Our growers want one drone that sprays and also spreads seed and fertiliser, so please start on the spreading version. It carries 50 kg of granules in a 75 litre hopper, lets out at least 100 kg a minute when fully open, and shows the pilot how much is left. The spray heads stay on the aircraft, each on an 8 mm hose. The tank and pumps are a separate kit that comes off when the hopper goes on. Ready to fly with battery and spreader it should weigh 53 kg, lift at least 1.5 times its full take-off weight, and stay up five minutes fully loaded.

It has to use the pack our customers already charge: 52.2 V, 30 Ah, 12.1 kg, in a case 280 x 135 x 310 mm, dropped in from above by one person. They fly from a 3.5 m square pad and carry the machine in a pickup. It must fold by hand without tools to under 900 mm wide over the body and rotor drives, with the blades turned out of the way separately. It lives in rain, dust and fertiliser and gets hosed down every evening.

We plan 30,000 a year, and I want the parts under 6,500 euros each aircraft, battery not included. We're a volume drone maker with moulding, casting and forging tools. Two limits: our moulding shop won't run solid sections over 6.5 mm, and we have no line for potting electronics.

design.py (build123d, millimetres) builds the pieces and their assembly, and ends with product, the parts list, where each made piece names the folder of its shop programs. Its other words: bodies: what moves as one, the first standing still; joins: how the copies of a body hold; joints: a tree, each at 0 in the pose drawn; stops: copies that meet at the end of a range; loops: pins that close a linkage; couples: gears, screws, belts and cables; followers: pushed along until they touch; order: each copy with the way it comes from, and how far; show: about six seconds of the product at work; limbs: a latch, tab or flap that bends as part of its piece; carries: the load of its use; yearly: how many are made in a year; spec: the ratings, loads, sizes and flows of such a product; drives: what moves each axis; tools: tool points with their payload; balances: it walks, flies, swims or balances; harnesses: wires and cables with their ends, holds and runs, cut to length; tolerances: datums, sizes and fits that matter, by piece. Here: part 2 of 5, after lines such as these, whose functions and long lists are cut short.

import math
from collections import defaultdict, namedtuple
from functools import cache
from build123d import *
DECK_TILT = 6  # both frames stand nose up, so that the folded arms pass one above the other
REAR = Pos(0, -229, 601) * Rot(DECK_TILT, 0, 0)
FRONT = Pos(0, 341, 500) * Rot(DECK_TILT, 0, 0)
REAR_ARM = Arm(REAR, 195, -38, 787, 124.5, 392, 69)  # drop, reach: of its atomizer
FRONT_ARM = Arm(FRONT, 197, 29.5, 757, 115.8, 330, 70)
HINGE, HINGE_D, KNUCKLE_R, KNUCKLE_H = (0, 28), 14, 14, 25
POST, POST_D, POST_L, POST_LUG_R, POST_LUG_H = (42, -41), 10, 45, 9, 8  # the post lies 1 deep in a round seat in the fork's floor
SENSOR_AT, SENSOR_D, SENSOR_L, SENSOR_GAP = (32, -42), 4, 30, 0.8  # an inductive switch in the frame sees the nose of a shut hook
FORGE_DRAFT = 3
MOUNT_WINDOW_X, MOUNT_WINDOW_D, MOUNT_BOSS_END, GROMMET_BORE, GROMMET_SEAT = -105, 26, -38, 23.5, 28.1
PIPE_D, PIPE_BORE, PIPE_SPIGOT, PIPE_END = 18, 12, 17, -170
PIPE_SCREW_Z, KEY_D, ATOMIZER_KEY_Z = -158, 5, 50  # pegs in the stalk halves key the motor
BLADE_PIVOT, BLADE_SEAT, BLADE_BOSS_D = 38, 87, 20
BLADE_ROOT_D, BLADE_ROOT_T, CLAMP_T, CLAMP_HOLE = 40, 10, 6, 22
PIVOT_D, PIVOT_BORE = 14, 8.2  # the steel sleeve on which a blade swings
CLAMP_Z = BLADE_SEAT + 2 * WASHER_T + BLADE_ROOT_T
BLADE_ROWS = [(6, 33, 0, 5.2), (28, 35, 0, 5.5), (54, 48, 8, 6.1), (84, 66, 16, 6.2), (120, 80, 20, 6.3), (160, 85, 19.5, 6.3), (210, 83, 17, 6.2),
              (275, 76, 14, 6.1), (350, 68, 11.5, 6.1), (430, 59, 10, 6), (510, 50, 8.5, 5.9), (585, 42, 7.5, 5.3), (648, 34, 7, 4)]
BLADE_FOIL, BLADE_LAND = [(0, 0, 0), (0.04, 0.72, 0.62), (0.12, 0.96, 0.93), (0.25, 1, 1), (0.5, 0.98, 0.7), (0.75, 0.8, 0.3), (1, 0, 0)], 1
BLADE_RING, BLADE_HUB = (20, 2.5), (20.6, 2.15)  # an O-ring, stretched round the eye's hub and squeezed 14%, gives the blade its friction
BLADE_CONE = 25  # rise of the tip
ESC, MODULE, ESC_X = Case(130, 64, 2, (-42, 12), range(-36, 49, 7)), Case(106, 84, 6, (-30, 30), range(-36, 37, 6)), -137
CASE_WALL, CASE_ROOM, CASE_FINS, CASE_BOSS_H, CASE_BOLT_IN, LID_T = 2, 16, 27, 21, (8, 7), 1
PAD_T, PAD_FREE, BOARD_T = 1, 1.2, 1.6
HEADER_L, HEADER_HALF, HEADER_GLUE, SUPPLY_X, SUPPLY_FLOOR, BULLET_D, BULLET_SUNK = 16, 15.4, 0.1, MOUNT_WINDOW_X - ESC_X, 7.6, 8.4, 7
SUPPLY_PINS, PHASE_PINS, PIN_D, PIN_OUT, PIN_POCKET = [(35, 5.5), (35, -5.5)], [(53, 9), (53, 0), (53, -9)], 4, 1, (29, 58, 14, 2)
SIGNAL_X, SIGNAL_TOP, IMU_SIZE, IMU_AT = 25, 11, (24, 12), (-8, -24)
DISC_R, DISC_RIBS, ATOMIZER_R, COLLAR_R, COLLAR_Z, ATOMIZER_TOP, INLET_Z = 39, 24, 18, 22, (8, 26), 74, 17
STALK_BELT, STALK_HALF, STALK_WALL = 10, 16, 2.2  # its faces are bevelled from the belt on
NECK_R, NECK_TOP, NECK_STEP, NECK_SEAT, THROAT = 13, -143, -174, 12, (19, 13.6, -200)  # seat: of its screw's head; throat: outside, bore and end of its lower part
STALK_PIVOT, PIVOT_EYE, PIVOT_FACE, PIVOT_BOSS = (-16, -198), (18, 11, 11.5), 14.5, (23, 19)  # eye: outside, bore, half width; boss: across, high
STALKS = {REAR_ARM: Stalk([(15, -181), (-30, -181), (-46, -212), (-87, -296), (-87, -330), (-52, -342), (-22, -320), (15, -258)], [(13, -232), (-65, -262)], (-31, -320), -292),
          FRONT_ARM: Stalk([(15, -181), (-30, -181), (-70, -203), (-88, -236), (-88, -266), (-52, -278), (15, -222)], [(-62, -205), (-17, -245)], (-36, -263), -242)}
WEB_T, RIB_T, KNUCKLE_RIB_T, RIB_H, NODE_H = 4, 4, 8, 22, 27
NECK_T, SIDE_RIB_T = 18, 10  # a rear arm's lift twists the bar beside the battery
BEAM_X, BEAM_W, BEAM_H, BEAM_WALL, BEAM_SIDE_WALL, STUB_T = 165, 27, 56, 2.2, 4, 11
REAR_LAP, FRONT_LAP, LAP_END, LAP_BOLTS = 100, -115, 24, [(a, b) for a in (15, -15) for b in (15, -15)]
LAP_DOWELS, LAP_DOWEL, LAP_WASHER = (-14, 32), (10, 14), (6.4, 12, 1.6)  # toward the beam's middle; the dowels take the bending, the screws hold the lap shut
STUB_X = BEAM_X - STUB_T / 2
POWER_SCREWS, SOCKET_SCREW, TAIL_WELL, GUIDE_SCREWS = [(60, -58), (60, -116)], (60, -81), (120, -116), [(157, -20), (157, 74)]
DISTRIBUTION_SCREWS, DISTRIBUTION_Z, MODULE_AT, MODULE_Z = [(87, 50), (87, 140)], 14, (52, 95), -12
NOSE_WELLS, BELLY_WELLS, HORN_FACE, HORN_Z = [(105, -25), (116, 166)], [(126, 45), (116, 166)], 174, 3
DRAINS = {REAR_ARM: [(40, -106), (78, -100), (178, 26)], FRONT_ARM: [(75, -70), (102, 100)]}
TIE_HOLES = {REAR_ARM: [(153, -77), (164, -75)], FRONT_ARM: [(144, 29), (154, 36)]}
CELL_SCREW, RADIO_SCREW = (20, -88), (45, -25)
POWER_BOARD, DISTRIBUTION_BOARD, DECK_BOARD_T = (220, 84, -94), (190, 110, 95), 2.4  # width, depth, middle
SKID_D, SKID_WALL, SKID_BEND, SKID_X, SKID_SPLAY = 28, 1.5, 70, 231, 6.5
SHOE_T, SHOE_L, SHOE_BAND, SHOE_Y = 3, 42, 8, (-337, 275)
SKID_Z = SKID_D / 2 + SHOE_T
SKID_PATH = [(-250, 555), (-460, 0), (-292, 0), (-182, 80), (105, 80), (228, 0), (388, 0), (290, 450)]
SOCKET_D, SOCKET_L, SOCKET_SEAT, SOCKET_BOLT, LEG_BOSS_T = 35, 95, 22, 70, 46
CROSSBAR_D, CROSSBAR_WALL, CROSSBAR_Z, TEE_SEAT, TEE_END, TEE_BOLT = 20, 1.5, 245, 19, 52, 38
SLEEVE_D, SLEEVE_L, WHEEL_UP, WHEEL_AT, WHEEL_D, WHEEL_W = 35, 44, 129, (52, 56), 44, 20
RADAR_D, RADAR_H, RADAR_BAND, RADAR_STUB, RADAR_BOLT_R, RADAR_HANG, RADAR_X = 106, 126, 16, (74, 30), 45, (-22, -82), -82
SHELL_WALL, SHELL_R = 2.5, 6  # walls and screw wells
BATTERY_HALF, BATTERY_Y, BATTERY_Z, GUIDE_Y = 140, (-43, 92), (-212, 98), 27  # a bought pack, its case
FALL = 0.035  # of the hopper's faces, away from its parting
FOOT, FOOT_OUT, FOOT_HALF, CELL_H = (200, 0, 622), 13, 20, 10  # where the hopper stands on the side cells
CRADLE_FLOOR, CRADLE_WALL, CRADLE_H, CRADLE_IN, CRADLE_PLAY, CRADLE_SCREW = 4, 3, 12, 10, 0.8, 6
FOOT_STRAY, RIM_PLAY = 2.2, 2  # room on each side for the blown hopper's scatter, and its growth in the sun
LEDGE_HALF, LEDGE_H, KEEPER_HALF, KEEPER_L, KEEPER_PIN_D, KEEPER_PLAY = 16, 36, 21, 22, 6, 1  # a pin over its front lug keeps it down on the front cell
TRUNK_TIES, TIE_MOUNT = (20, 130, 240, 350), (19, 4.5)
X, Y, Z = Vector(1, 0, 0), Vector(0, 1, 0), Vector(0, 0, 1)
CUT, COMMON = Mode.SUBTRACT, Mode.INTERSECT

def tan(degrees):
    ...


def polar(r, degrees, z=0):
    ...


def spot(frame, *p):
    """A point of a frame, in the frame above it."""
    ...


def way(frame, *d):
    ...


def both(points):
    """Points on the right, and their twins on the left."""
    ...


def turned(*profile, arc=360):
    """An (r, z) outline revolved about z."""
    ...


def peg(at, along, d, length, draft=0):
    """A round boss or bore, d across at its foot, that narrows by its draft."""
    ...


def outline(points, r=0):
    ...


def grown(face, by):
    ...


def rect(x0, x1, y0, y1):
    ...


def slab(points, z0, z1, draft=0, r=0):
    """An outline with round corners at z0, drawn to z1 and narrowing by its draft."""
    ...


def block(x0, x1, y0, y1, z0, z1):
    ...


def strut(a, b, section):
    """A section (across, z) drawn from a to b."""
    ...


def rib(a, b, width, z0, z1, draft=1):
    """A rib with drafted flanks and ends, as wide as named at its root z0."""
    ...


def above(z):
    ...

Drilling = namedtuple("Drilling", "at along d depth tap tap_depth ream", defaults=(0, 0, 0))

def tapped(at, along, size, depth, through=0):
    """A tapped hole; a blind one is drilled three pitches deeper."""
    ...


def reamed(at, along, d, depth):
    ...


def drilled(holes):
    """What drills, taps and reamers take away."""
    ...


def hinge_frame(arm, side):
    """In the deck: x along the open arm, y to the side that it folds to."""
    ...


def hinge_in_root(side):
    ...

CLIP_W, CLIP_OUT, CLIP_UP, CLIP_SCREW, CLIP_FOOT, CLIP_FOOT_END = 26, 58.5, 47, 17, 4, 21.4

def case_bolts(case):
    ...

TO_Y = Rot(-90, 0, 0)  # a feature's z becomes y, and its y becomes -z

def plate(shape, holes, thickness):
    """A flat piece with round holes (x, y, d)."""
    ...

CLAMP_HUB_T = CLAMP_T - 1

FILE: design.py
def make_hub_cap():
    """Keeps the rain out of an upper motor's shaft; z = 0 on the clamp, and its bead snaps under it."""
    r, under = CLAMP_HOLE / 2, -CLAMP_HUB_T
    with BuildPart() as cap:
        add(turned((0, 2), (r - 2.2, 2), (r - 2, under - 2), (r - 0.2, under - 2), (r + 0.55, under - 0.6), (r + 0.32, under), (r + 0.5, 0), (18, 0), (17.9, 1.6), (12, 4.5), (0, 4.5)))
    return cap.part


PIVOT_L = CLAMP_Z - BLADE_SEAT


def make_blade_sleeve():
    r = PIVOT_D / 2
    with BuildPart() as sleeve:
        add(turned((PIVOT_BORE / 2, 0), (r - 0.2, 0), (r, 0.2), (r, PIVOT_L), (PIVOT_BORE / 2, PIVOT_L)))
    return sleeve.part


def blade_camber(row, s, sense):
    """A point of the mean line, s from 0 at the leading edge to 1 at the trailing edge."""
    x, chord, pitch, _ = row
    y = chord * math.cos(math.radians(pitch)) * (0.5 - 0.1 * min(max(x - 30, 0) / 90, 1) - s)
    return Vector(x, sense * y, y * tan(pitch) + min(max(x, 0) / 120, 1) ** 2 * chord * 0.16 * s * (1 - s) + BLADE_CONE * (x / BLADE_ROWS[-1][0]) ** 2)


def aerofoil(sense):
    steps, sections = [math.sqrt(s) * 0.4 + s * 0.6 for s, _, _ in BLADE_FOIL], []
    for row in BLADE_ROWS:
        out = (row[0] / BLADE_ROWS[-1][0]) ** 2
        foil = [(s, BLADE_LAND + (row[3] - BLADE_LAND) * (root + (tip - root) * out)) for s, root, tip in BLADE_FOIL]
        upper, lower = ([blade_camber(row, s, sense) + Z * (k * t / 2) for s, t in foil] for k in (1, -1))
        sections.append(Wire([Edge.make_spline(upper, parameters=steps), Edge.make_line(upper[-1], lower[-1]), Edge.make_spline(lower, parameters=steps), Edge.make_line(lower[0], upper[0])]))
    return Solid.make_loft(sections)


def make_blade(sense):
    """Moulded in one shot from its root; sense 1 turns anticlockwise, seen from above."""
    half, r, bore, hub = BLADE_ROOT_T / 2, BLADE_ROOT_D / 2, PIVOT_D / 2 + 0.1, BLADE_HUB[0] / 2
    web = half - BLADE_HUB[1]
    with BuildPart() as blade:
        add(aerofoil(sense))
        # the eye with its hub, a bead round its back, a pad for the gate, and the bore
        face = [(r - 0.1, web), (hub + 0.05, web), (hub, half), (0, half)]
        add(turned(*[(a, -z) for a, z in face[::-1]], (r, 0), *face))
        add([Rot(0, 0, 65) * turned((r - 2.8, s * (web - 0.5)), (r - 0.3, s * (web - 0.5)), (r - 0.4, s * (half - 0.3)), (r - 2.7, s * (half - 0.3)), arc=230) for s in (1, -1)])
        add(block(-r - 0.2, 1 - r, -4.5, 4.5, 0, 3))
        add(turned((0, -half), (bore + 0.1, -half), (bore, 0), (bore + 0.1, half), (0, half)), mode=CUT)
    return blade.part


# ================================================================ finned cases
def pin_pocket(wall, z0):
    x0, x1, half, deep = PIN_POCKET
    return slab(rect(x0 - wall, x1 + wall, -half - wall, half + wall), z0, CASE_ROOM + deep + wall, 3, 3 + wall)


def case_notch(case, grow=0):
    """Open toward the lid; z from the case's rim."""
    return slab(rect(case.length / 2 - HEADER_L - 4, case.length / 2 + 6, -HEADER_HALF - grow, HEADER_HALF + grow), 0, CASE_ROOM - PAD_T - BOARD_T + grow, 3)


def case_skin(case):
    top, y = CASE_ROOM + CASE_WALL, case.width / 2
    with BuildPart() as skin:
        add(slab(case_plan(case), 0, top, 1.5, case.corner))
        add([rib((u, 1.5 - y), (u, y - 1.5), 2.6, top - 0.5, CASE_FINS, 3) for u in case.fins])
        add([peg((u, v, top - 0.5), Z, 9, CASE_BOSS_H - top + 0.5, 3) for u, v in case_bolts(case)])
        add([peg((u, 0, top - 0.5), Z, 7, 7, 3) for u in case.screws])
        if case is ESC:
            add(pin_pocket(CASE_WALL, top - 0.5))
    return skin.part


def lamp_notch():
    end = -ESC.length / 2
    return slab(rect(end - 7, end + CASE_WALL + 3, -7, 7), -1, CASE_ROOM - 2.5, 3)


def case_casting(case):
    x, y = case.length / 2 - CASE_WALL, case.width / 2 - CASE_WALL
    with BuildPart() as room:
        add(slab(rect(-x, x, -y, y), 0, CASE_ROOM, 2.5, 3.5))
        for u, v in case_bolts(case):
            corner = rect(*sorted((u - math.copysign(4.8, u), u + math.copysign(14, u))), *sorted((v - math.copysign(4.8, v), v + math.copysign(14, v))))
            add(slab(corner, CASE_ROOM, -1, 2.5, 4.5), mode=CUT)
        add([peg((u, 0, CASE_ROOM), -Z, 7, PAD_T, 5) for u in case.screws], mode=CUT)
    with BuildPart() as casting:
        add(case_skin(case))
        add([room.part, case_notch(case, HEADER_GLUE)], mode=CUT)
        if case is ESC:  # the pins' pocket, and a notch for the lamp's light
            add([pin_pocket(0, CASE_ROOM), lamp_notch()], mode=CUT)
        add([peg((u, v, 0), Z, 5.6, CASE_BOSS_H, 1.5) for u, v in case_bolts(case)], mode=CUT)
    return casting.part


def case_holes(case):
    return [tapped((x, 0, CASE_ROOM - PAD_T), Z, 3, 5.5) for x in case.screws]


def make_case(case):
    with BuildPart() as finned:
        add(case_casting(case))
        add(drilled(case_holes(case)), mode=CUT)
    return finned.part


def case_plan(case):
    return rect(-case.length / 2, case.length / 2, -case.width / 2, case.width / 2)


def lid_holes(case):
    return [(x, y, 4.5) for x, y in case_bolts(case)] + ([(SUPPLY_X, 0, MOUNT_WINDOW_D)] if case is ESC else [])


def make_case_lid(case):
    return plate(outline(case_plan(case), case.corner), lid_holes(case), LID_T)


def board_outline(case):
    """A board that fills a finned case, clear of its corner bosses."""
    x, y, (u, v) = case.length / 2 - 4, case.width / 2 - 4, case_bolts(case)[0]
    quarter = [(x, v - 6), (u - 6, v - 6), (u - 6, y)]
    half = quarter + [(-a, b) for a, b in quarter[::-1]]
    return half + [(-a, -b) for a, b in half]


def board_screws(case):
    return [(x, 0, 3.2) for x in case.screws]


def make_case_board(case):
    pins = [(x, y, PIN_D + 0.2) for x, y in SUPPLY_PINS + PHASE_PINS] if case is ESC else []
    return plate(outline(board_outline(case), 1), board_screws(case) + pins, BOARD_T)


def pad_plan(case):
    """A speed controller's pad is forked round the pins' pocket."""
    x, y, (pocket, _, half, _) = case.length / 2 - 15, case.width / 2 - 5, PIN_POCKET
    return [(-x, -y), (x, -y), (x, -half), (pocket, -half), (pocket, half), (x, half), (x, y), (-x, y)] if case is ESC else rect(-x, x, -23, 23)


def pad_holes(case):
    return [(x, 0, 8) for x in case.screws]


def make_thermal_pad(case):
    return plate(outline(pad_plan(case), 3), pad_holes(case), PAD_FREE)


BOARD_IN_CASE = Pos(0, 0, CASE_ROOM - PAD_T) * Rot(180, 0, 0)
HEADER_Z, LID_FACE = (CASE_ROOM - PAD_T + BOARD_T) / 2, CASE_ROOM - PAD_T + LID_T  # from the board's back


def header_pins(points):
    return [peg((x, y, -PIN_OUT), Z, PIN_D, PIN_OUT + BOARD_T) for x, y in points]


def make_end_header(case):
    """On the board, in the case's notch: three bullet sockets for a motor, or 24 pins for a module's lead."""
    mouth = case.length / 2
    with BuildPart() as header:
        add(BOARD_IN_CASE * case_notch(case) & block(mouth - HEADER_L, mouth, -20, 20, 0, 20))
        if case is ESC:
            add(header_pins(PHASE_PINS))
            add([peg((mouth, y, HEADER_Z), -X, BULLET_D, BULLET_SUNK) for _, y in PHASE_PINS], mode=CUT)
        else:
            add(block(mouth - 4.5, mouth, -13.1, 13.1, HEADER_Z - 2.7, HEADER_Z + 2.7), mode=CUT)
    return header.part


def make_supply_header():
    """A cup with two bullet sockets and six signal pins in its floor; its flange is sealed to the lid."""
    r, under = MOUNT_WINDOW_D / 2 - HEADER_GLUE, LID_FACE - LID_T
    with BuildPart() as header:
        add(Pos(SUPPLY_X, 0) * turned((0, BOARD_T), (r, BOARD_T), (r, under - 1.5), (r + 1.6, under - 1.5), (r + 1.6, under), (r, under), (r, LID_FACE), (r - 1.2, LID_FACE), (r - 1.2, SUPPLY_FLOOR), (0, SUPPLY_FLOOR)))
        add([*header_pins(SUPPLY_PINS), block(SIGNAL_X - 2.8, SIGNAL_X + 2.8, -5.2, 5.2, SUPPLY_FLOOR, SIGNAL_TOP)])
        add([*[peg((x, y, SUPPLY_FLOOR), -Z, 6, 5) for x, y in SUPPLY_PINS], block(SIGNAL_X - 2.2, SIGNAL_X + 2.2, -4.5, 4.5, SIGNAL_TOP - 3, SIGNAL_TOP)], mode=CUT)
    return header.part


def make_inertial_unit():
    width, height = IMU_SIZE
    with BuildPart() as unit:
        with BuildSketch():
            RectangleRounded(width, width, 3)
        extrude(amount=height)
    return unit.part


LENS_L, LENS_WALL, LENS_LEAN = 24, 1.6, 4


def lens_step():
    """The lens keeps clear of this: the case's top, and its end, where a wedge of sealant lies between them."""
    top = CASE_ROOM + CASE_WALL
    x = top * tan(1.5) - ESC.length / 2
    return strut((0, -50), (0, 50), [(-u, z) for u, z in ((x - (top + 3) * tan(LENS_LEAN), -3), (x, top), (0, top), (0, -3))])


def lens_body(wall=0):
    end, y = -ESC.length / 2, ESC.width / 2
    return slab(rect(end - 2.8 + wall, end + LENS_L - wall, wall - y, y - wall), 0, CASE_FINS - wall, 1.5, 2.8 - wall)


def lens_pocket():
    """Round the boss of the board's inner screw."""
    return peg((ESC.screws[0], 0, CASE_ROOM), Z, 7.8, 9, 3)


def make_lamp_lens():
    """Caps the inner end of a speed controller, flush with its sides and fins; in the case's frame."""
    with BuildPart() as lens:
        add(lens_body())
        add([lens_step(), lens_body(LENS_WALL) & slab(rect(0.5 - ESC.length / 2, 0, -50, 50), CASE_ROOM, 50, 1.5)], mode=CUT)
        add([lens_pocket(), *[peg((x, y, CASE_FINS - 3), Z, 7.6, 4, -1) for x, y in case_bolts(ESC) if x < 0]], mode=CUT)
    return lens.part


# ================================================================ atomizer
def along_y(at, d, y0, y1, draft):
    """A boss or a well of a stalk half, at (x, z)."""
    return peg((at[0], y0, at[1]), Y if y1 > y0 else -Y, d, abs(y1 - y0), draft)


def neck_bore():
    return turned((0, NECK_TOP + 30), (PIPE_D / 2 + 0.38, NECK_TOP + 30), (PIPE_D / 2 + 0.38, NECK_TOP), (PIPE_D / 2 + 0.11, PIPE_END), (THROAT[1] / 2, PIPE_END), (THROAT[1] / 2 - 0.3, THROAT[2]), (0, THROAT[2]))


def make_stalk_neck():
    """Screwed on the pipe. The stalk's halves enter its eye, and their bolt clamps them to its faces."""
    (d, _, end), (eye, bore, half), (x, z) = THROAT, PIVOT_EYE, STALK_PIVOT
    with BuildPart() as neck:
        add(turned((0, NECK_TOP), (NECK_R - 1, NECK_TOP), (NECK_R, NECK_TOP - 1), (NECK_R, NECK_STEP + 3), (d / 2, NECK_STEP), (d / 2, end + 0.4), (d / 2 - 2, end), (0, end)))
        for s in (1, -1):
            add([along_y(STALK_PIVOT, eye, 0, s * half, 1), TO_Y * slab([(-8, -NECK_STEP - 4), (-12, -NECK_STEP - 4), (x - 3, -z - 4), (-8, -z - 4)], 0, s * 2.2, 3)])
        add([*[along_y(STALK_PIVOT, bore, 0, s * half, -0.6) for s in (1, -1)], neck_bore()], mode=CUT)
        add([along_y((0, PIPE_SCREW_Z), 6.6, NECK_SEAT, 15, -3), along_y((0, PIPE_SCREW_Z), 3.3, 8, 15, -1)], mode=CUT)
    return neck.part


def stalk_body(arm, wall=0):
    """Half of the bevelled body with its head, spout and hollow bosses; with a wall, the room inside."""
    stalk, belt = STALKS[arm], STALK_BELT - wall * 0.4
    plan = [(x, -z) for x, z in stalk.outline]
    sections = [Pos(0, 0, y) * grown(outline(plan, 12), -wall - inset).outer_wire() for y, inset in ((0, 0.01), (belt, 0.7), (STALK_HALF - wall, 7 - wall * 0.6))]
    r = ATOMIZER_R + (0 if wall else 3)
    head = Pos(-arm.reach, 0, -arm.drop) * turned((0, COLLAR_Z[1] - wall), (r, COLLAR_Z[1] - wall), (r, ATOMIZER_TOP + 2 - wall / 2), (ATOMIZER_R - 2 - wall, ATOMIZER_TOP + 9 - wall), (0, ATOMIZER_TOP + 10 - wall))
    spout = peg((2, 0, stalk.spout - wall), Z, 15 - 2 * wall, 36)
    bosses = [along_y(stalk.boss, 26 - 2 * wall, 0, PIVOT_BOSS[1] - wall, 4), along_y(STALK_PIVOT, PIVOT_BOSS[0] - 2 * wall, 0, PIVOT_BOSS[1] - wall, 4)]
    if not wall:  # their ends lean, so that the mould shuts on a slope
        head, spout = (part.split(Plane((0, 0, z), z_dir=(0, -tan(4), 1)), Keep.TOP) for part, z in ((head, COLLAR_Z[1] - arm.drop), (spout, stalk.spout)))
    return (TO_Y * Solid.make_loft(sections, ruled=True)).fuse(head, spout, *bosses) & block(-200, 60, 0, 60, -500, 0)


def stalk_skin(arm, side):
    stalk = STALKS[arm]
    with BuildPart() as skin:
        add([stalk_body(arm), *[along_y(p, 10.6, 0, 14, 1.5) for p in stalk.screws]])
        add(along_y(STALK_PIVOT, 14, PIVOT_FACE, 30, -2), mode=CUT)
        add([along_y(p, 6, 4 if side > 0 else 12.5, 30, -1) for p in stalk.screws], mode=CUT)
    return skin.part if side > 0 else skin.part.mirror(Plane.XZ)


def make_stalk_half(arm, side):
    """The two halves close round the neck's eye and the atomizer's motor; side 1 takes the screw heads."""
    screws, (eye, bore, half) = STALKS[arm].screws, PIVOT_EYE
    with BuildPart() as room:
        add(stalk_body(arm, STALK_WALL))
        add(TO_Y * slab(rect(STALK_PIVOT[0] - 3, 30, -NECK_STEP - 9, -THROAT[2] - 1), 0, THROAT[0] / 2 + 0.5, 4, 2))  # the mouth in which the neck swings
        add([along_y(p, 10, 0, 30, -1) if side > 0 else along_y(p, 7, 0, 30, -1) for p in screws], mode=CUT)
        add([along_y(STALK_PIVOT, eye + 1, half, 30, -2), along_y(STALK_PIVOT, bore - 0.1, half, half - 5, 1)], mode=CUT)
        add(along_y((-arm.reach, ATOMIZER_KEY_Z - arm.drop), KEY_D - 0.1, ATOMIZER_R - 2.5, ATOMIZER_R + 2, -1), mode=CUT)
    cuts = [room.part, along_y(STALK_PIVOT, 4.5, 0, 20, 0), *[along_y(p, 3.4 if side > 0 else 2.45, 0, 10.5, 0.6) for p in screws]]
    with BuildPart() as half:
        add(stalk_skin(arm, side))
        add(cuts if side > 0 else [c.mirror(Plane.XZ) for c in cuts], mode=CUT)
    return half.part


def make_atomizer_motor():
    """Sealed motor with its driver and feed collar; liquid enters at the side and runs down round the shaft."""
    with BuildPart() as motor:
        add(turned((0, ATOMIZER_TOP), (ATOMIZER_R, ATOMIZER_TOP), (ATOMIZER_R, COLLAR_Z[1]), (COLLAR_R, COLLAR_Z[1]), (COLLAR_R, COLLAR_Z[0]), (14, COLLAR_Z[0] - 1), (14, 4), (11, 4), (11, 21), (4.05, 21), (4.05, 60), (0, 60)))
        add(peg((COLLAR_R - 4, 0, INLET_Z), X, 14, 6))
        add([peg((COLLAR_R + 2, 0, INLET_Z), -X, 8, 15), *[peg((0, s * (ATOMIZER_R - 3), ATOMIZER_KEY_Z), Y * s, KEY_D + 0.1, 4) for s in (1, -1)]], mode=CUT)
    return motor.part


def make_atomizer_shaft():
    with BuildPart() as shaft:
        add(turned((0, 60), (4, 60), (4, 3), (2.5, 3), (2.5, -10), (0, -10)))
        add(block(1.8, 3, -3, 3, -10, 3), mode=CUT)
    return shaft.part


DISC_T, DISC_GAP = 2, 2


def make_atomizer_disc():
    """The lower layer: ribs lead the liquid to teeth at the rim."""
    with BuildPart() as disc:
        add(turned((0, -4.5), (6, -4.5), (9, -DISC_T), (DISC_R - 0.1, -DISC_T), (DISC_R, 0), (5.2, 0), (5, 3), (0, 3)))
        add([rib(tuple(polar(17, a)), tuple(polar(DISC_R - 5, a)), 1.3, -0.5, DISC_GAP) for a in range(0, 360, 360 // DISC_RIBS)])
        add([rib(tuple(polar(DISC_R - 3, a + 7.5)), tuple(polar(DISC_R - 0.6, a + 7.5)), 1.4, -0.5, DISC_GAP - 0.3) for a in range(0, 360, 360 // DISC_RIBS)])
        add(peg((0, 0, -5), Z, 5.1, 9) - block(1.85, 3, -3, 3, -5, 4), mode=CUT)
    return disc.part


def make_disc_cover():
    with BuildPart() as cover:
        add(turned((15, DISC_GAP), (DISC_R, DISC_GAP), (DISC_R - 0.1, DISC_GAP + 1.5), (16.7, DISC_GAP + 1.5), (16.5, DISC_GAP + 4), (15.1, DISC_GAP + 4)))
    return cover.part


VALVE_L, UNION_Z, UNION_D = 22, 8, 12


def make_drip_valve():
    """Spring-loaded check valve; z = 0 on its seat, the hose's spigot along +z."""
    with BuildPart() as valve:
        add(turned((2.5, -7), (4, -7), (4, 0), (7, 0), (7, UNION_Z), (UNION_D / 2, UNION_Z), (UNION_D / 2, UNION_Z + 7), (3.2, UNION_Z + 7), (3.2, VALVE_L), (2.5, VALVE_L)))
    return valve.part


def make_hose_union():
    """A cap nut that squeezes the hose on the valve's spigot."""
    with BuildPart() as union:
        with BuildSketch():
            RegularPolygon(8.5, 6, major_radius=False)
        extrude(amount=9)
        add(turned((0, 9), (8, 9), (6, VALVE_L - UNION_Z), (0, VALVE_L - UNION_Z)))
        add([peg((0, 0, 0), Z, UNION_D, 8), peg((0, 0, 0), Z, 8.4, VALVE_L)], mode=CUT)
    return union.part


# ================================================================ landing gear
def skid_frame(side):
    """x forward, y up the splayed plane of the skid."""
    return Plane((side * SKID_X, 0, SKID_Z), x_dir=Y, z_dir=(1, 0, side * tan(SKID_SPLAY))).location


def leg_frame(rear):
    """In the skid's frame: z = 0 at the leg's seat under the frame and points down the leg, x along the skid's normal."""
    top, knee = (SKID_PATH[0], SKID_PATH[1]) if rear else (SKID_PATH[-1], SKID_PATH[-2])
    return Plane((*top, 0), x_dir=Z, z_dir=Vector(*knee) - Vector(*top)).location


def down_leg(rear, height):
    """How far down a leg it stands at this height over the floor."""
    leg = skid_frame(1) * leg_frame(rear)
    return (height - leg.position.Z) / way(leg, 0, 0, 1).Z


SKID_POINTS = [spot(leg_frame(True), 0, 0, SOCKET_SEAT), *[Vector(*p) for p in SKID_PATH[1:-1]], spot(leg_frame(False), 0, 0, SOCKET_SEAT)]
WHEEL_DOWN = down_leg(True, WHEEL_UP)


def cross_hole(frame, z, across, d, reach):
    return Drilling(spot(frame, *(Z * z + across * reach)), way(frame, *-across), d, 2 * reach + 2)


SKID_HOLES = [*[cross_hole(leg_frame(rear), SOCKET_BOLT, X, 5.3, SKID_D / 2) for rear in (True, False)],
              *[cross_hole(leg_frame(rear), down_leg(rear, CROSSBAR_Z), Y, 5.3, SKID_D / 2) for rear in (True, False)],
              cross_hole(leg_frame(True), WHEEL_DOWN, X, 4.3, SKID_D / 2)]


def make_skid():
    with BuildPart() as skid:
        with BuildLine() as path:
            FilletPolyline(*SKID_POINTS, radius=SKID_BEND)
        with BuildSketch(Plane(SKID_POINTS[0], z_dir=SKID_POINTS[1] - SKID_POINTS[0])):
            Circle(SKID_D / 2)
            Circle(SKID_D / 2 - SKID_WALL, mode=CUT)
        sweep(path=path.wire())
        add(drilled(SKID_HOLES), mode=CUT)
    return skid.part


def make_skid_shoe():
    """A sleeve with a band at each end, open toward +y, that snaps under a skid; the tube lies along z."""
    r, half, mouth = SKID_D / 2, SHOE_L / 2, SKID_D / 2 - 0.6
    flank = [(r + SHOE_T - 1.2, half - SHOE_BAND - 1), (r + SHOE_T, half - SHOE_BAND), (r + SHOE_T, half - 1.2), (r + SHOE_T - 1.2, half), (r, half)]
    with BuildPart() as shoe:
        add(turned(*flank, *[(a, -b) for a, b in flank[::-1]]))
        add(slab([(0, 0), (mouth, 3.9), (mouth + 5, 7), (mouth + 5, 20), (-mouth - 5, 20), (-mouth - 5, 7), (-mouth, 3.9)], -half, half), mode=CUT)
    return shoe.part


SOCKET_BORE, SOCKET_FLAT = SKID_D + 0.15, 18.5
SOCKET_HOLES = [tapped((0, 0, 0), Z, 8, 19, 21), cross_hole(Location(), SOCKET_BOLT, X, 5.3, SOCKET_FLAT)]


def socket_hollow():
    r = SOCKET_BORE / 2
    return turned((0, 0), (2.8, 0), (3.2, 16), (7.6, 16), (8.2, 6), (r - 2.8, 6), (r - 2.2, SOCKET_SEAT - 0.4), (r - 1.1, SOCKET_SEAT - 0.4), (r - 0.2, SOCKET_L), (0, SOCKET_L))


def socket_casting():
    with BuildPart() as socket:
        add(turned((0, 0), (SOCKET_D / 2 - 1, 0), (SOCKET_D / 2, 1), (SOCKET_D / 2, SOCKET_L), (0, SOCKET_L)))
        add([peg((s * 14, 0, SOCKET_BOLT), X * s, 13, SOCKET_FLAT - 14, 8) for s in (1, -1)])
        add(socket_hollow(), mode=CUT)
    return socket.part


def make_leg_socket():
    r = SOCKET_BORE / 2
    with BuildPart() as socket:
        add(socket_casting())
        add(turned((0, SOCKET_SEAT), (r, SOCKET_SEAT), (r, SOCKET_L - 0.5), (r + 0.5, SOCKET_L), (0, SOCKET_L)), mode=CUT)
        add(drilled(SOCKET_HOLES), mode=CUT)
    return socket.part


TEE_BRANCH, TEE_FLAT, SLEEVE_FLAT = polar(1, 96.2), 14, 18.5
CROSSBAR_L = round(2 * (SKID_X - (CROSSBAR_Z - SKID_Z) * tan(SKID_SPLAY) - TEE_SEAT) - 0.4)
CROSSBAR_BOLT = SKID_X - (CROSSBAR_Z - SKID_Z) * tan(SKID_SPLAY) - TEE_BOLT


def sleeve_cores():
    """Two cores that meet in the middle of a sleeve on a leg; the leg lies along x."""
    return [peg((0, 0, 0), X * s, SKID_D + 0.1, 100, -0.55) for s in (1, -1)]


def sleeve():
    return peg((-SLEEVE_L / 2, 0, 0), X, SLEEVE_D, SLEEVE_L).fuse(*[peg((0, 0, s * 14), Z * s, 12, SLEEVE_FLAT - 14, 8) for s in (1, -1)])


def tee_cores(grow=0):
    return [peg((-30, 0, 0), X, SKID_D + grow, 60), peg((0, 0, 0), TEE_BRANCH, CROSSBAR_D + 0.1 + grow, TEE_END + 9)]


def make_tee_half(side):
    """Two halves close round a leg, along x, and a crossbar, along y."""
    with BuildPart() as tee:
        add([sleeve(), peg((0, 0, 0), TEE_BRANCH, CROSSBAR_D + 6, TEE_END)])
        add([peg(TEE_BRANCH * TEE_BOLT + Z * side * 10, Z * side, 12, TEE_FLAT - 10, 8), slab([(-20, 15), (18, 15), (7, 36), (-16, 36)], 0, side * 2)])
        add([*tee_cores(), *[peg(p + Z * side * 20, Z * -side, 4.9, 20, 1) for p in (Vector(), TEE_BRANCH * TEE_BOLT)]], mode=CUT)
        add(slab(rect(-SLEEVE_L / 2, SLEEVE_L / 2, -30, TEE_END - 2), 0, side * 20, 1), mode=COMMON)
    return tee.part


def crossbar_holes(rear):
    return [Drilling((x, 0, CROSSBAR_D / 2), -Z, 5, CROSSBAR_D + 2) for x in (CROSSBAR_BOLT, -CROSSBAR_BOLT, *([RADAR_X + 14] if rear else []))]


def make_crossbar(rear):
    with BuildPart() as bar:
        with BuildSketch(Plane.YZ):
            Circle(CROSSBAR_D / 2)
            Circle(CROSSBAR_D / 2 - CROSSBAR_WALL, mode=CUT)
        extrude(amount=CROSSBAR_L / 2, both=True)
        add(drilled(crossbar_holes(rear)), mode=CUT)
    return bar.part


AXLE_D, AXLE_L, FORK_GAP, FORK_HALF = 6, 28, WHEEL_W / 2 + 0.1, 14.5


def wheel_fork_core():
    return Plane.XZ.location * slab(rect(-21, 120, -FORK_GAP, FORK_GAP), -4, -120, -0.55) - peg((-30, 0, 0), X, SLEEVE_D, 30 + SLEEVE_L / 2) - block(SLEEVE_L / 2, 130, 0, 15.5, -20, 20)


def make_wheel_bracket():
    """x down the leg, y away from it to the wheel."""
    cheek = [(-17, 6), (21, 6), (21.5, 16.5), (WHEEL_AT[0] + 14, WHEEL_AT[1] + 2), (WHEEL_AT[0] - 3, WHEEL_AT[1] + 14)]
    with BuildPart() as bracket:
        add([slab(cheek, 0, s * FORK_HALF, 1.5, 4) for s in (1, -1)])
        add(wheel_fork_core(), mode=CUT)
        add(sleeve())
        add(sleeve_cores(), mode=CUT)
        add([*[peg(Z * s * 20, Z * -s, 4.9, 20, 1) for s in (1, -1)], peg((*WHEEL_AT, -20), Z, AXLE_D - 0.05, 40)], mode=CUT)
    return bracket.part


def make_wheel():
    r, w, bore = WHEEL_D / 2, WHEEL_W / 2, AXLE_D / 2 + 0.15
    with BuildPart() as wheel:
        add(turned((bore, 0), (r, 0), (r - 0.6, w - 3), (r - 2.5, w), (r - 4, w), (r - 4.6, 1.7), (6.6, 1.7), (6.3, w), (bore + 0.1, w)))
        mirror(about=Plane.XY)
    return wheel.part


RADAR_BOLTS = [tuple(polar(RADAR_BOLT_R, a))[:2] for a in (45, 135, 225, 315)]
RADAR_PLATE_T, RADAR_SLEEVE_L = 4, 28
RADAR_DROP = math.hypot(*RADAR_HANG)


def radar_bracket_holes(lean):
    """The bolt through the crossbar, which leans as the legs do."""
    across = polar(1, lean)
    return [Drilling(Vector(0, RADAR_DROP, 14 + RADAR_PLATE_T) + across * 13.2, -across, 4.5, 29)]


def radar_bracket_moulding():
    """z along the crossbar from the back of the ring, y up to the crossbar."""
    with BuildPart() as bracket:
        add([peg((0, 0, 0), Z, RADAR_D - 2, RADAR_PLATE_T, 2), slab([(-26, 38), (26, 38), (11, RADAR_DROP), (-11, RADAR_DROP)], 0, RADAR_PLATE_T - 0.5, 2)])
        add(peg((0, RADAR_DROP, 0), Z, CROSSBAR_D + 7, RADAR_SLEEVE_L, 0.6))
        add([peg((0, 0, 0), Z, RADAR_STUB[0] + 1, 5, -2), peg((0, RADAR_DROP, 0), Z, CROSSBAR_D + 0.7, RADAR_SLEEVE_L, 0.55), *[peg((x, y, 0), Z, 4.5, 5, -2) for x, y in RADAR_BOLTS]], mode=CUT)
    return bracket.part


def make_radar_bracket(lean):
    with BuildPart() as bracket:
        add(radar_bracket_moulding())
        add(drilled(radar_bracket_holes(lean)), mode=CUT)
    return bracket.part


def make_radar_base():
    """z = 0 on its mounting face."""
    with BuildPart() as base:
        add(turned((0, -RADAR_STUB[1]), (RADAR_STUB[0] / 2 - 6, -RADAR_STUB[1]), (RADAR_STUB[0] / 2, 6 - RADAR_STUB[1]), (RADAR_STUB[0] / 2, 0), (RADAR_D / 2, 0), (RADAR_D / 2, RADAR_BAND), (0, RADAR_BAND)))
        add([peg((x, y, 0), Z, 4, 12) for x, y in RADAR_BOLTS], mode=CUT)
    return base.part


def make_radome():
    with BuildPart() as dome:
        add(peg((0, 0, RADAR_BAND), Z, RADAR_D, RADAR_H, 0.7))
        fillet(dome.edges().sort_by(Axis.Z)[-1], 7)
    return dome.part


# ================================================================ frames and side beams
def knuckle_and_post(arm):
    return [tuple(spot(hinge_frame(arm, 1), *p))[:2] for p in (HINGE, POST)]

def sensor_place(arm):
    return tuple(spot(hinge_frame(arm, 1), *SENSOR_AT))[:2]


def leg_seat(arm, side=1):
    """In the deck: z = 0 on the seat, pointing down the leg."""
    return arm.deck.inverse() * skid_frame(side) * leg_frame(arm is REAR_ARM)


def beam_frame(side):
    """x to the right from the beam's inner face, y along it from the middle of the rear lap."""
    start, end = spot(REAR, side * BEAM_X, REAR_LAP, 0), spot(FRONT, side * BEAM_X, FRONT_LAP, 0)
    return Plane(start, x_dir=X, z_dir=X.cross(end - start)).location


BEAM_SPAN = (spot(FRONT, 0, FRONT_LAP, 0) - spot(REAR, 0, REAR_LAP, 0)).length


def forged_rib(a, b, up, down, width=RIB_T):
    half = [(width / 2 - 0.9, 0), (width / 2, -1.2)]
    flank = lambda h, s: [(u, s * (h + z)) for u, z in half] + [(width / 2 + (h - 5) * tan(FORGE_DRAFT), s * 5), (width / 2 + h * tan(FORGE_DRAFT) + 2.2, s * (WEB_T / 2 - 0.3))]
    right = flank(up, 1) + [(width / 2 + max(up, down) * tan(FORGE_DRAFT) + 2.4, 0)] + flank(down, -1)[::-1]
    return strut(a, b, right + [(-u, z) for u, z in right[::-1]])


def forged_node(x, y, r, up, down):
    foot = r + max(up, down) * tan(FORGE_DRAFT)
    return Pos(x, y) * turned((0, up), (r - 0.6, up), (r, up - 0.6), (foot, 0), (r, 0.6 - down), (r - 0.6, -down), (0, -down))


def frame_forging(arm):
    """An H section: a web on the parting, ribs above and below it."""
    knuckle, post = knuckle_and_post(arm)
    high, low, tall = RIB_H, 9, NODE_H
    if arm is REAR_ARM:
        corner, neck, (near, far), aft, fore, stub = (152, -58), (160, -18), POWER_SCREWS, (160, 4), (158, 50), (50, REAR_LAP + 40)
        web = [(-5, -116), TAIL_WELL, post, (190, -36), (190, -4), knuckle, fore, aft, corner, (-5, -58)]
        ribs = [((0, -116), TAIL_WELL, high, high), ((0, -58), corner, high, high, 6), (corner, neck, high - 0.5, high - 0.5, NECK_T), ((160, -20), (160, 50), high, high, SIDE_RIB_T), (fore, knuckle, high + 2.5, high + 2.5, KNUCKLE_RIB_T),
                (aft, knuckle, low, high, KNUCKLE_RIB_T), (TAIL_WELL, corner, low, high), (near, far, high, high), (near, TAIL_WELL, high - 1, high - 1), (TAIL_WELL, post, 6.5, 6.5), (corner, post, 6.5, 6.5)]
        nodes = [(*corner, NECK_T / 2 + 1.5, high + 1, high + 1), (*neck, NECK_T / 2 + 1.5, high + 0.5, high + 0.5), (*TAIL_WELL, 6.5, tall, high + 1), *[(*p, 6, tall, tall) for p in POWER_SCREWS], *[(*p, 6, tall, high + 1) for p in (SOCKET_SCREW, *GUIDE_SCREWS)], (*fore, 8, tall - 1, tall + 0.5)]
        windows = []  # the web shields the power board from below
    else:
        corner, inner, (well, horn), (rim, _), stub = (161, -88), (150, -25), NOSE_WELLS, BELLY_WELLS, (FRONT_LAP - 40, -76)
        web = [(-5, -88), corner, knuckle, (178, -16), (164, 18), (170, 44), post, (138, 62), horn, (-5, horn[1])]
        ribs = [((0, -88), corner, high, high), ((0, -25), inner, high, high), (inner, knuckle, high, high, 6), (corner, knuckle, high, high, KNUCKLE_RIB_T), (inner, corner, high, high),
                (RADIO_SCREW, CELL_SCREW, high - 1, high - 1), (well, corner, high - 1, high - 1), (inner, rim, low, low), (rim, horn, low, low), ((0, horn[1]), horn, 6.5, 6.5), (rim, post, 6.5, 6.5, 9)]
        nodes = [(*inner, 7, high + 1, high + 1), (160, -63, 9, high + 1.5, high + 1.5), (155, -77, 8, high + 2, high + 2), (153, -84, 8.5, high + 2.5, high + 2.5), (*well, 6, tall, high + 1), (*RADIO_SCREW, 6, tall, high + 1), (*CELL_SCREW, 6, tall, high + 1), (*rim, 7.5, low + 1, tall), (*horn, 9, tall, tall),
                 *[(*p, 5.5, DISTRIBUTION_Z, -MODULE_Z - LID_T) for p in DISTRIBUTION_SCREWS], *[(17, y, 5.5, 6, -MODULE_Z - LID_T) for _, y in DISTRIBUTION_SCREWS]]
        windows = [rect(27, 77, -12, 156), rect(-20, 16, -76, -37)]
    nodes += [(*knuckle, KNUCKLE_R, KNUCKLE_H + 1, KNUCKLE_H + 1), (*post, POST_LUG_R, POST_LUG_H, POST_LUG_H), (*sensor_place(arm), 5, POST_LUG_H - 0.5, POST_LUG_H - 0.5)]
    seat = leg_seat(arm)
    foot, head = spot(seat, 0, 0, -5), spot(seat, 0, 0, -LEG_BOSS_T)
    clear = head + way(seat, 0, 0, 1) * ((tall - head.Z) / way(seat, 0, 0, 1).Z)
    with BuildPart() as half:
        add([slab(web, 0, s * WEB_T / 2, 10) for s in (1, -1)])
        for window in windows:
            add([slab(window, 0, s * WEB_T, -10, 8) for s in (1, -1)], mode=CUT)
        add([forged_rib(*r) for r in ribs])
        add([forged_node(*n) for n in nodes])
        add([slab(rect(STUB_X - STUB_T / 2 - 1, BEAM_X + 2.3, *stub), 0, s * (NODE_H - 0.5), FORGE_DRAFT, 4) for s in (1, -1)])
        # the leg's boss, with its seat below and a well for the screw's head above
        add(forged_node(foot.X, foot.Y, 18, 5, 45) & seat * block(-60, 60, -60, 60, -90, 0))
        add(forged_node(*tuple((head + clear) / 2)[:2], 11.5 + (clear - head).length / 5, high + 0.5, 10))
        well_plan = rect(clear.X - 7, head.X + 7, min(head.Y, clear.Y) - 7, max(head.Y, clear.Y) + 7)
        add(slab(well_plan, 0, 40, -FORGE_DRAFT, 6.9) & seat * block(-60, 60, -60, 60, -120, -LEG_BOSS_T), mode=CUT)
        add(block(-50, 0, -300, 300, -60, 60), mode=CUT)
        mirror(about=Plane.YZ)
    return half.part


def lap_bolts(arm, side):
    """In the deck: where the screws of a side beam's lap meet its inner face."""
    lap = arm.deck.inverse() * beam_frame(side) * Pos(0, 0 if arm is REAR_ARM else BEAM_SPAN, 0)
    return [spot(lap, 0, a, b) for a, b in LAP_BOLTS]


def lap_dowels(arm):
    """Along the beam."""
    return [a if arm is REAR_ARM else BEAM_SPAN - a for a in LAP_DOWELS]


def frame_holes(arm):
    knuckle, post = knuckle_and_post(arm)
    holes = [reamed((x, y, KNUCKLE_H), -Z, HINGE_D + 0.03, 2 * KNUCKLE_H + 2) for x, y in both([knuckle])]
    holes += [reamed((x, y, POST_LUG_H), -Z, POST_D - 0.02, 2 * POST_LUG_H + 2) for x, y in both([post])]
    holes += [Drilling((x, y, POST_LUG_H - 0.5), -Z, SENSOR_D + 0.1, 2 * POST_LUG_H + 1) for x, y in both([sensor_place(arm)])]
    for side in (1, -1):
        seat = leg_seat(arm, side)
        holes += [reamed(spot(arm.deck.inverse() * beam_frame(side), 0, a, 0), X * -side, LAP_DOWEL[0] - 0.02, STUB_T + 3) for a in lap_dowels(arm)]
        holes += [Drilling(spot(seat, 0, 0, -LEG_BOSS_T), way(seat, 0, 0, 1), 8.5, LEG_BOSS_T + 2), *[tapped(p, X * -side, 6, 17, 19) for p in lap_bolts(arm, side)]]
    if arm is REAR_ARM:
        tops, bottoms = [(*p, NODE_H) for p in (*POWER_SCREWS, SOCKET_SCREW, TAIL_WELL, *GUIDE_SCREWS)], [(*POWER_SCREWS[1], -NODE_H)]
    else:
        tops = [(*p, NODE_H) for p in (*NOSE_WELLS, RADIO_SCREW, CELL_SCREW)]
        bottoms = [(*p, -NODE_H) for p in BELLY_WELLS]
        holes += [tapped((x, y, DISTRIBUTION_Z), -Z, 4, 27, 29) for x, y in both(DISTRIBUTION_SCREWS)]
        holes += [tapped((x, y, MODULE_Z + LID_T), Z, 4, 19, 21) for x, y in both([(17, y) for _, y in DISTRIBUTION_SCREWS])]
        holes += [tapped((x, HORN_FACE, HORN_Z), -Y, 4, 10) for x, _ in both(NOSE_WELLS[1:])]
    return holes + [tapped(p, -Z, 4, 11.5) for p in both(tops)] + [tapped(p, Z, 4, 10.5) for p in both(bottoms)]


def web_holes(arm):
    """Drains, by which the forging is also screwed down for milling, and a pair on each side for the tie of the arm's bundle."""
    return [Drilling((x, y, WEB_T / 2), -Z, 5.3, WEB_T + 2) for x, y in both(DRAINS[arm] + TIE_HOLES[arm])]


def lap_span(arm):
    """The milled length of a stub."""
    return (REAR_LAP - 39, REAR_LAP + 53) if arm is REAR_ARM else (FRONT_LAP - 53, FRONT_LAP + 39)


LAP_CUTTER = 14


def make_frame(arm):
    knuckle, _ = knuckle_and_post(arm)
    with BuildPart() as frame:
        add(frame_forging(arm))
        add([peg((x, y, s * KNUCKLE_H), Z * s, 34, 5) for x, y in both([knuckle]) for s in (1, -1)], mode=CUT)
        add([slab(rect(*sorted((s * BEAM_X, s * (BEAM_X + BEAM_W + 3))), *lap_span(arm)), -30, 30, 0, LAP_CUTTER / 2) for s in (1, -1)], mode=CUT)
        if arm is FRONT_ARM:
            add([block(x - 20, x + 20, HORN_FACE, HORN_FACE + 10, -30, 30) for x, _ in both(NOSE_WELLS[1:])], mode=CUT)
        add(drilled(frame_holes(arm) + web_holes(arm)), mode=CUT)
    return frame.part


def root_frame(arm, side):
    return arm.deck * hinge_frame(arm, side) * hinge_in_root(side).inverse()


def clip_frame(arm, side):
    """On the side beam's outer face, square to the folded tube."""
    hinge = arm.deck * hinge_frame(arm, side)
    folded = hinge * Pos(*HINGE) * Rot(0, 0, arm.fold) * Pos(*HINGE).inverse() * hinge_in_root(side).inverse()
    tube = way(folded, 1, 0, 0)
    up = Vector(0, -tube.Z, tube.Y).normalized()  # from the beam to the tube: up for a rear arm, down for a front one
    beam = beam_frame(side) * Pos(side * BEAM_W, 0, 0)
    along = ((folded.position - beam.position).dot(up) - CLIP_UP) / way(beam, 0, 1, 0).dot(up)
    return Plane(spot(beam, 0, along, 0), x_dir=X * side, z_dir=(X * side).cross(up)).location


def side_cell_frame(side):
    """On the side beam's outer face, under the hopper's foot."""
    beam = beam_frame(side) * Pos(side * BEAM_W, 0, 0)
    along = (FOOT[1] - beam.position.Y) / way(beam, 0, 1, 0).Y
    return Pos(spot(beam, 0, along, 0)) * Rot(0, 0, 0 if side > 0 else 180)


SIDE_CELL_SCREWS, SIDE_CELL_T, SIDE_CELL_H, SIDE_CELL_FOOT, SIDE_CELL_GAP = (44, 94), 14, 24, (34, 102), 1.5  # along the beam from the hopper's foot


def side_cell_bar(side):
    """In the cell's frame: y along the beam, forward on the right side and aft on the left."""
    along = way(beam_frame(side), 0, 1, 0)
    return Rot(side * math.degrees(math.asin(along.Z)), 0, 0)


def side_cell_screws(side):
    return [spot(side_cell_bar(side), 0, side * y, 0) for y in SIDE_CELL_SCREWS]


def beam_holes(side):
    inside = beam_frame(side).inverse()
    outer = [spot(inside * clip_frame(arm, side), 0, 0, s * CLIP_SCREW) for arm in (REAR_ARM, FRONT_ARM) for s in (1, -1)]
    outer += [spot(inside * side_cell_frame(side), *p) for p in side_cell_screws(side)]
    # a lap screw's head and washer pass the outer wall and bear on the inner one
    laps = [Drilling((side * x, y + a, b), X * -side, d, BEAM_SIDE_WALL + 2) for x, d in ((BEAM_W, 12.5), (BEAM_SIDE_WALL, 6.4)) for y in (0, BEAM_SPAN) for a, b in LAP_BOLTS]
    laps += [reamed((0, a, 0), X * side, LAP_DOWEL[0], BEAM_SIDE_WALL + 2) for arm in (REAR_ARM, FRONT_ARM) for a in lap_dowels(arm)]
    return laps + [tapped(p, X * -side, 4, 7, 9) for p in outer]


def beam_section(side):
    """(x, z) outlines of the extrusion and of its void."""
    return (outline(rect(*sorted((0, side * BEAM_W)), -BEAM_H / 2, BEAM_H / 2), 3),
            outline(rect(*sorted((side * BEAM_SIDE_WALL, side * (BEAM_W - BEAM_SIDE_WALL))), BEAM_WALL - BEAM_H / 2, BEAM_H / 2 - BEAM_WALL), 1.5))


def make_side_beam(side):
    outer, void = beam_section(side)
    with BuildPart() as beam:
        with BuildSketch(Plane.XZ.offset(LAP_END)):
            add(outer)
            add(void, mode=CUT)
        extrude(amount=-BEAM_SPAN - 2 * LAP_END)
        add(drilled(beam_holes(side)), mode=CUT)
    return beam.part


def make_tie_mount():
    """The tie passes along x."""
    width, height = TIE_MOUNT
    with BuildPart() as mount:
        add([block(-width / 2, width / 2, -width / 2, width / 2, 0, 1.4), block(-3, 3, -5, 5, 0, height)])
        add(block(-4, 4, -2.8, 2.8, 1.4, height - 1.2), mode=CUT)
    return mount.part


CRADLE_AT = Vector(FOOT) - side_cell_frame(1).position - Z * CRADLE_FLOOR
CRADLE_SCREWS = [CRADLE_AT + Y * s * CRADLE_SCREW for s in (1, -1)]


def cradle_body(grow, floor):
    """What lies within the flanks of the hopper's foot, grown; z = 0 on the load cell."""
    body = block(-60, 60, -60, 60, -20, CRADLE_FLOOR + CRADLE_H)
    for p, n in (((FOOT_OUT + FOOT_STRAY, 0), (1, 0, -0.05)), ((0, FOOT_HALF), (0.3, 1, -0.8)), ((0, -FOOT_HALF), (0.3, -1, -0.8))):
        body = body.split(Plane(Vector(*p, CRADLE_FLOOR) + Vector(n).normalized() * grow, z_dir=n), Keep.BOTTOM)
    return body.split(floor, Keep.TOP)


def cradle_skin():
    return cradle_body(CRADLE_PLAY + CRADLE_WALL, Plane.XY).split(Plane((-CRADLE_IN, 0, CRADLE_H / 2), z_dir=(1, 0, tan(3))), Keep.TOP)


def countersink(x, y):
    return Pos(x, y, CRADLE_FLOOR - 0.4) * turned((0, 1), (4.55, 1), (4.48, 0), (2.2, -2.28), (2.15, -5), (0, -5))


def make_hopper_cradle():
    """Spreads the hopper's weight, and keeps its foot over the load cell."""
    with BuildPart() as cradle:
        add(cradle_skin())
        add(cradle_body(CRADLE_PLAY, Plane((0, 0, CRADLE_FLOOR), z_dir=(-FALL, 0, 1))), mode=CUT)
        add([countersink(0, s * CRADLE_SCREW) for s in (1, -1)], mode=CUT)
    return cradle.part


def make_side_cell(side):
    """A bending bar on the side beam; its free end carries the cradle on a post."""
    bar, half, (start, end) = side_cell_bar(side), SIDE_CELL_H / 2, SIDE_CELL_FOOT
    with BuildPart() as cell:
        add([bar * block(x, SIDE_CELL_T, *sorted((side * y, side * end)), -half, half) for x, y in ((SIDE_CELL_GAP, -4), (0, start))])
        add([block(SIDE_CELL_GAP, SIDE_CELL_T, -8, 8, 0, 31), block(SIDE_CELL_GAP, SIDE_CELL_T + 2, -12, 12, 31, CRADLE_AT.Z)])
        add([*[peg(p, -Z, 4, 8) for p in CRADLE_SCREWS], *[peg(p, X, 4.5, 20) for p in side_cell_screws(side)], bar * peg((0, side * (start - 13), 0), X, 13, 20)], mode=CUT)
    return cell.part


FRONT_CELL_AT, CELL_TOP = FRONT * Pos(0, CELL_SCREW[1], NODE_H), Pos(0, 0, CELL_H + 6) * Rot(-DECK_TILT, 0, 0)  # its live block's top is level
KEEPER_AT, KEEPER_OUT, KEEPER_PIN_Z = FRONT_CELL_AT * CELL_TOP, KEEPER_HALF + CRADLE_FLOOR, CRADLE_FLOOR + LEDGE_H + KEEPER_PLAY + KEEPER_PIN_D / 2
LEDGE_Z = KEEPER_AT.position.Z + CRADLE_FLOOR


def make_front_cell():
    with BuildPart() as cell:
        add([block(-27, 27, -7, 7, 0, CELL_H), CELL_TOP * block(-12, 12, -5, 5, -9, 0)])
        add([*[peg((x, 0, 0), Z, 4.5, CELL_H) for x, _ in both([CELL_SCREW])], *[CELL_TOP * peg((x, 0, 0), -Z, 4, 8) for x in (CRADLE_SCREW, -CRADLE_SCREW)]], mode=CUT)
    return cell.part


KEEPER_TOP = KEEPER_PIN_Z + 9
KEEPER_HOLES = [Drilling((KEEPER_OUT, 0, KEEPER_PIN_Z), -X, KEEPER_PIN_D + 0.1, 2 * KEEPER_OUT + 2)]


def keeper_skin():
    return slab(rect(-KEEPER_OUT - 0.4, KEEPER_OUT + 0.4, -KEEPER_L / 2, KEEPER_L / 2), 0, KEEPER_TOP, 0.6, 1.5)


def keeper_moulding():
    """A fork on the front load cell, z = 0 on the cell. The hopper's lug stands in it, under the pin."""
    foot, mouth = KEEPER_HALF - 0.1, KEEPER_HALF + KEEPER_TOP * tan(0.6)
    way_in = outline([(0, CRADLE_FLOOR), (foot, CRADLE_FLOOR + foot * FALL), (mouth, KEEPER_TOP + 1), (-mouth, KEEPER_TOP + 1), (-foot, CRADLE_FLOOR + foot * FALL)])
    with BuildPart() as keeper:
        add(keeper_skin())
        with BuildSketch(Plane.XZ) as fork:
            add(way_in)
            fillet(fork.vertices().group_by(Axis.Y)[1], 2)
        extrude(amount=KEEPER_L, both=True, mode=CUT)
        add([countersink(x, 0) for x in (CRADLE_SCREW, -CRADLE_SCREW)], mode=CUT)
    return keeper.part


def make_hopper_keeper():
    with BuildPart() as keeper:
        add(keeper_moulding())
        add(drilled(KEEPER_HOLES), mode=CUT)
    return keeper.part


def make_keeper_pin():
    """z = 0 under its knob; its balls, drawn as a bead, sink in while the button is pressed."""
    r, grip = KEEPER_PIN_D / 2 - 0.02, 2 * KEEPER_OUT
    with BuildPart() as pin:
        add(turned((0, -grip - 6), (r - 0.5, -grip - 6), (r, -grip - 5.5), (r, -grip - 2.4), (r + 0.5, -grip - 1), (r + 0.5, -grip), (r, -grip), (r, 0), (6, 0), (5, 12), (9, 14), (9, 18), (3, 18), (3, 22), (0, 22)))
    return pin.part


# ================================================================ battery and boards
GUIDE_T, GUIDE_SLOT, LEDGE_TOP, LEDGE_OUT = 3, 9.3, 66, 10
SOCKET_BOX = (40, -96, -66, 58)  # half width, back, front, top
SOCKET_Y = (SOCKET_BOX[1] + SOCKET_BOX[2]) / 2
SOCKET_PINS, SOCKET_FOOT, SOCKET_EAR_T = both([(22, SOCKET_Y, 9.2)]), NODE_H + DECK_BOARD_T, 2.4
PLUG_PIN_X, PLUG_PIN_D, PLUG_PIN_L = 28, 8, 14  # the contacts float 2 each way in the socket, and the pack's funnels catch their tips
SOCKET_BAY, BAY_FLOOR, PLINTH_TOP, SOCKET_FLANGE, GASKET_T, GASKET_SQUEEZE = 56, 43.5, 50, 5, 2, 0.6  # the tail's floor sheds rain round the socket
GASKET_Z = PLINTH_TOP - SHELL_WALL - GASKET_T + GASKET_SQUEEZE


def make_battery():
    (back, front), (low, top), seat = BATTERY_Y, BATTERY_Z, NODE_H + GUIDE_T
    with BuildPart() as pack:
        add(block(-BATTERY_HALF, BATTERY_HALF, back, front, low, top))
        chamfer(pack.edges(), 8)
        # fluted back, bumpers round the foot, guide ribs with their ledges, the plug's overhang and the handle
        add([block(x - 3, x + 3, back, back + 2, low + 26, -60) for x in range(-112, 113, 16)], mode=CUT)
        add([block(x - 26, x + 26, y - 14, y + 14, low - 8, low + 2) for x, y in both([(100, back + 24), (100, front - 24)])])
        for s in (1, -1):
            add(block(*sorted((s * (BATTERY_HALF - 2), s * (BATTERY_HALF + 7))), GUIDE_Y - 9, GUIDE_Y + 9, low + 14, seat))
            add(block(*sorted((s * (BATTERY_HALF - 2), s * (BATTERY_HALF + LEDGE_OUT))), GUIDE_Y - 16, GUIDE_Y + 16, seat, LEDGE_TOP))
            add([block(*sorted((s * (BATTERY_HALF - 3), s * BATTERY_HALF)), y, y + 28, low + 24, -70) for y in (back + 16, front - 44)], mode=CUT)
        add(block(-54, 54, SOCKET_BOX[1] - 2, back + 10, SOCKET_BOX[3] + 1, top - 9))
        add(block(-80, 80, GUIDE_Y - 11, GUIDE_Y + 11, top - 1, top + 34) - block(-62, 62, 0, 60, top, top + 22))
        add(peg((105, GUIDE_Y, top), Z, 18, 2))
        r = PLUG_PIN_D / 2 + 0.1
        add([Pos(x, SOCKET_Y, SOCKET_BOX[3] + 1) * turned((0, 0), (r + 2, 0), (r, 3), (r, PLUG_PIN_L), (0, PLUG_PIN_L)) for x in (PLUG_PIN_X, -PLUG_PIN_X)], mode=CUT)
    return pack.part


def socket_plan(grow):
    half, back, front, _ = SOCKET_BOX
    return rect(-half - grow, half + grow, back - grow, front + grow)


def make_battery_socket():
    """Its ears are screwed through the board into the frame, which so takes the push of the pack."""
    top, r, (ear, _) = SOCKET_BOX[3], PLUG_PIN_D / 2, SOCKET_SCREW
    with BuildPart() as socket:
        add([slab(socket_plan(0), SOCKET_FOOT, top, 0, 2), slab(socket_plan(SOCKET_FLANGE), SOCKET_FOOT, GASKET_Z, 0, 5)])
        add(slab(rect(-ear - 6, ear + 6, SOCKET_Y - 6, SOCKET_Y + 6), SOCKET_FOOT, SOCKET_FOOT + SOCKET_EAR_T, 0, 4))
        add([Pos(x, SOCKET_Y, top) * turned((0, 0), (r, 0), (r, PLUG_PIN_L - 3), (r - 1.5, PLUG_PIN_L), (0, PLUG_PIN_L)) for x in (PLUG_PIN_X, -PLUG_PIN_X)])
        add([peg((x, y, NODE_H - PIN_OUT), Z, d - 0.2, PIN_OUT + DECK_BOARD_T) for x, y, d in SOCKET_PINS])
        add([peg((x, y, SOCKET_FOOT), Z, 4.5, SOCKET_EAR_T) for x, y in both([SOCKET_SCREW])], mode=CUT)
    return socket.part


def make_socket_gasket():
    with BuildPart() as gasket:
        with BuildSketch():
            add(outline(socket_plan(SOCKET_FLANGE), 5))
            add(outline(socket_plan(0.2), 2), mode=CUT)
        extrude(amount=GASKET_T)
    return gasket.part


def guide_window():
    """The slot for the battery's rib; the steel that forms the barb passes through it."""
    return block(BATTERY_HALF - 5, BATTERY_HALF + LEDGE_OUT + 0.7, -GUIDE_SLOT, GUIDE_SLOT, -30, NODE_H + GUIDE_T)


LATCH_BARB, LATCH_PLAY, LATCH_TAB = 1.6, 0.4, 22


def latch_taper():
    """The flanks of the battery's latch."""
    return slab(rect(130, 170, -8.5, 8.5), NODE_H, 95, 3)


def make_battery_guide(latch):
    """One of the two has the latch, so that one hand presses its tab aside while the other lifts."""
    x0, x1, seat, barb = BATTERY_HALF + 0.6, BATTERY_HALF + LEDGE_OUT, NODE_H + GUIDE_T, LEDGE_TOP + LATCH_PLAY
    arm = [(x1 + 0.7, seat - 1), (x1 + 0.2, barb), (x1 - LATCH_BARB, barb), (x1 - LATCH_BARB + 0.05, barb + 1), (x1 + 0.4, barb + 7), (x1 + 0.6, barb + LATCH_TAB), (x1 + 2.7, barb + LATCH_TAB),
           (x1 + 3.1, barb), (x1 + 4.9, seat - 1)]
    with BuildPart() as guide:
        add(slab(rect(x0, BEAM_X - 0.5, -54, 54), NODE_H, seat, 0, 3))
        add([slab(rect(x0, x1, *sorted((s * GUIDE_SLOT, s * (GUIDE_SLOT + 3.2)))), NODE_H, -8, 0.6) for s in (1, -1)])
        # gussets to the slot's cheeks, a back across them, and a foot that stands on the frame's rib
        gusset = lambda s: slab(rect(x0 + 0.2, x0 + 3.4, *sorted((s * (GUIDE_SLOT + 1), s * 42))), NODE_H, -7, 0.6).split(Plane((0, s * 42, NODE_H), z_dir=(0, s, -0.88)), Keep.BOTTOM)
        add([gusset(1), gusset(-1), slab(rect(x1 - 2, x1 + 3.6, -GUIDE_SLOT - 2.3, GUIDE_SLOT + 2.3), NODE_H, 8, 0.6), rib((GUIDE_SCREWS[0][0], -10), (GUIDE_SCREWS[0][0], 10), 3, NODE_H, RIB_H)])
        add(slab(rect(x0 - 5, x1 + 0.7, -GUIDE_SLOT, GUIDE_SLOT), NODE_H, 7, -0.6), mode=CUT)
        if latch:
            add(strut((0, GUIDE_SLOT), (0, -GUIDE_SLOT), arm) & latch_taper())
        add([guide_window() & above(NODE_H), *[peg((x, y - GUIDE_Y, NODE_H), Z, 4.5, GUIDE_T) for x, y in GUIDE_SCREWS]], mode=CUT)
    return guide.part
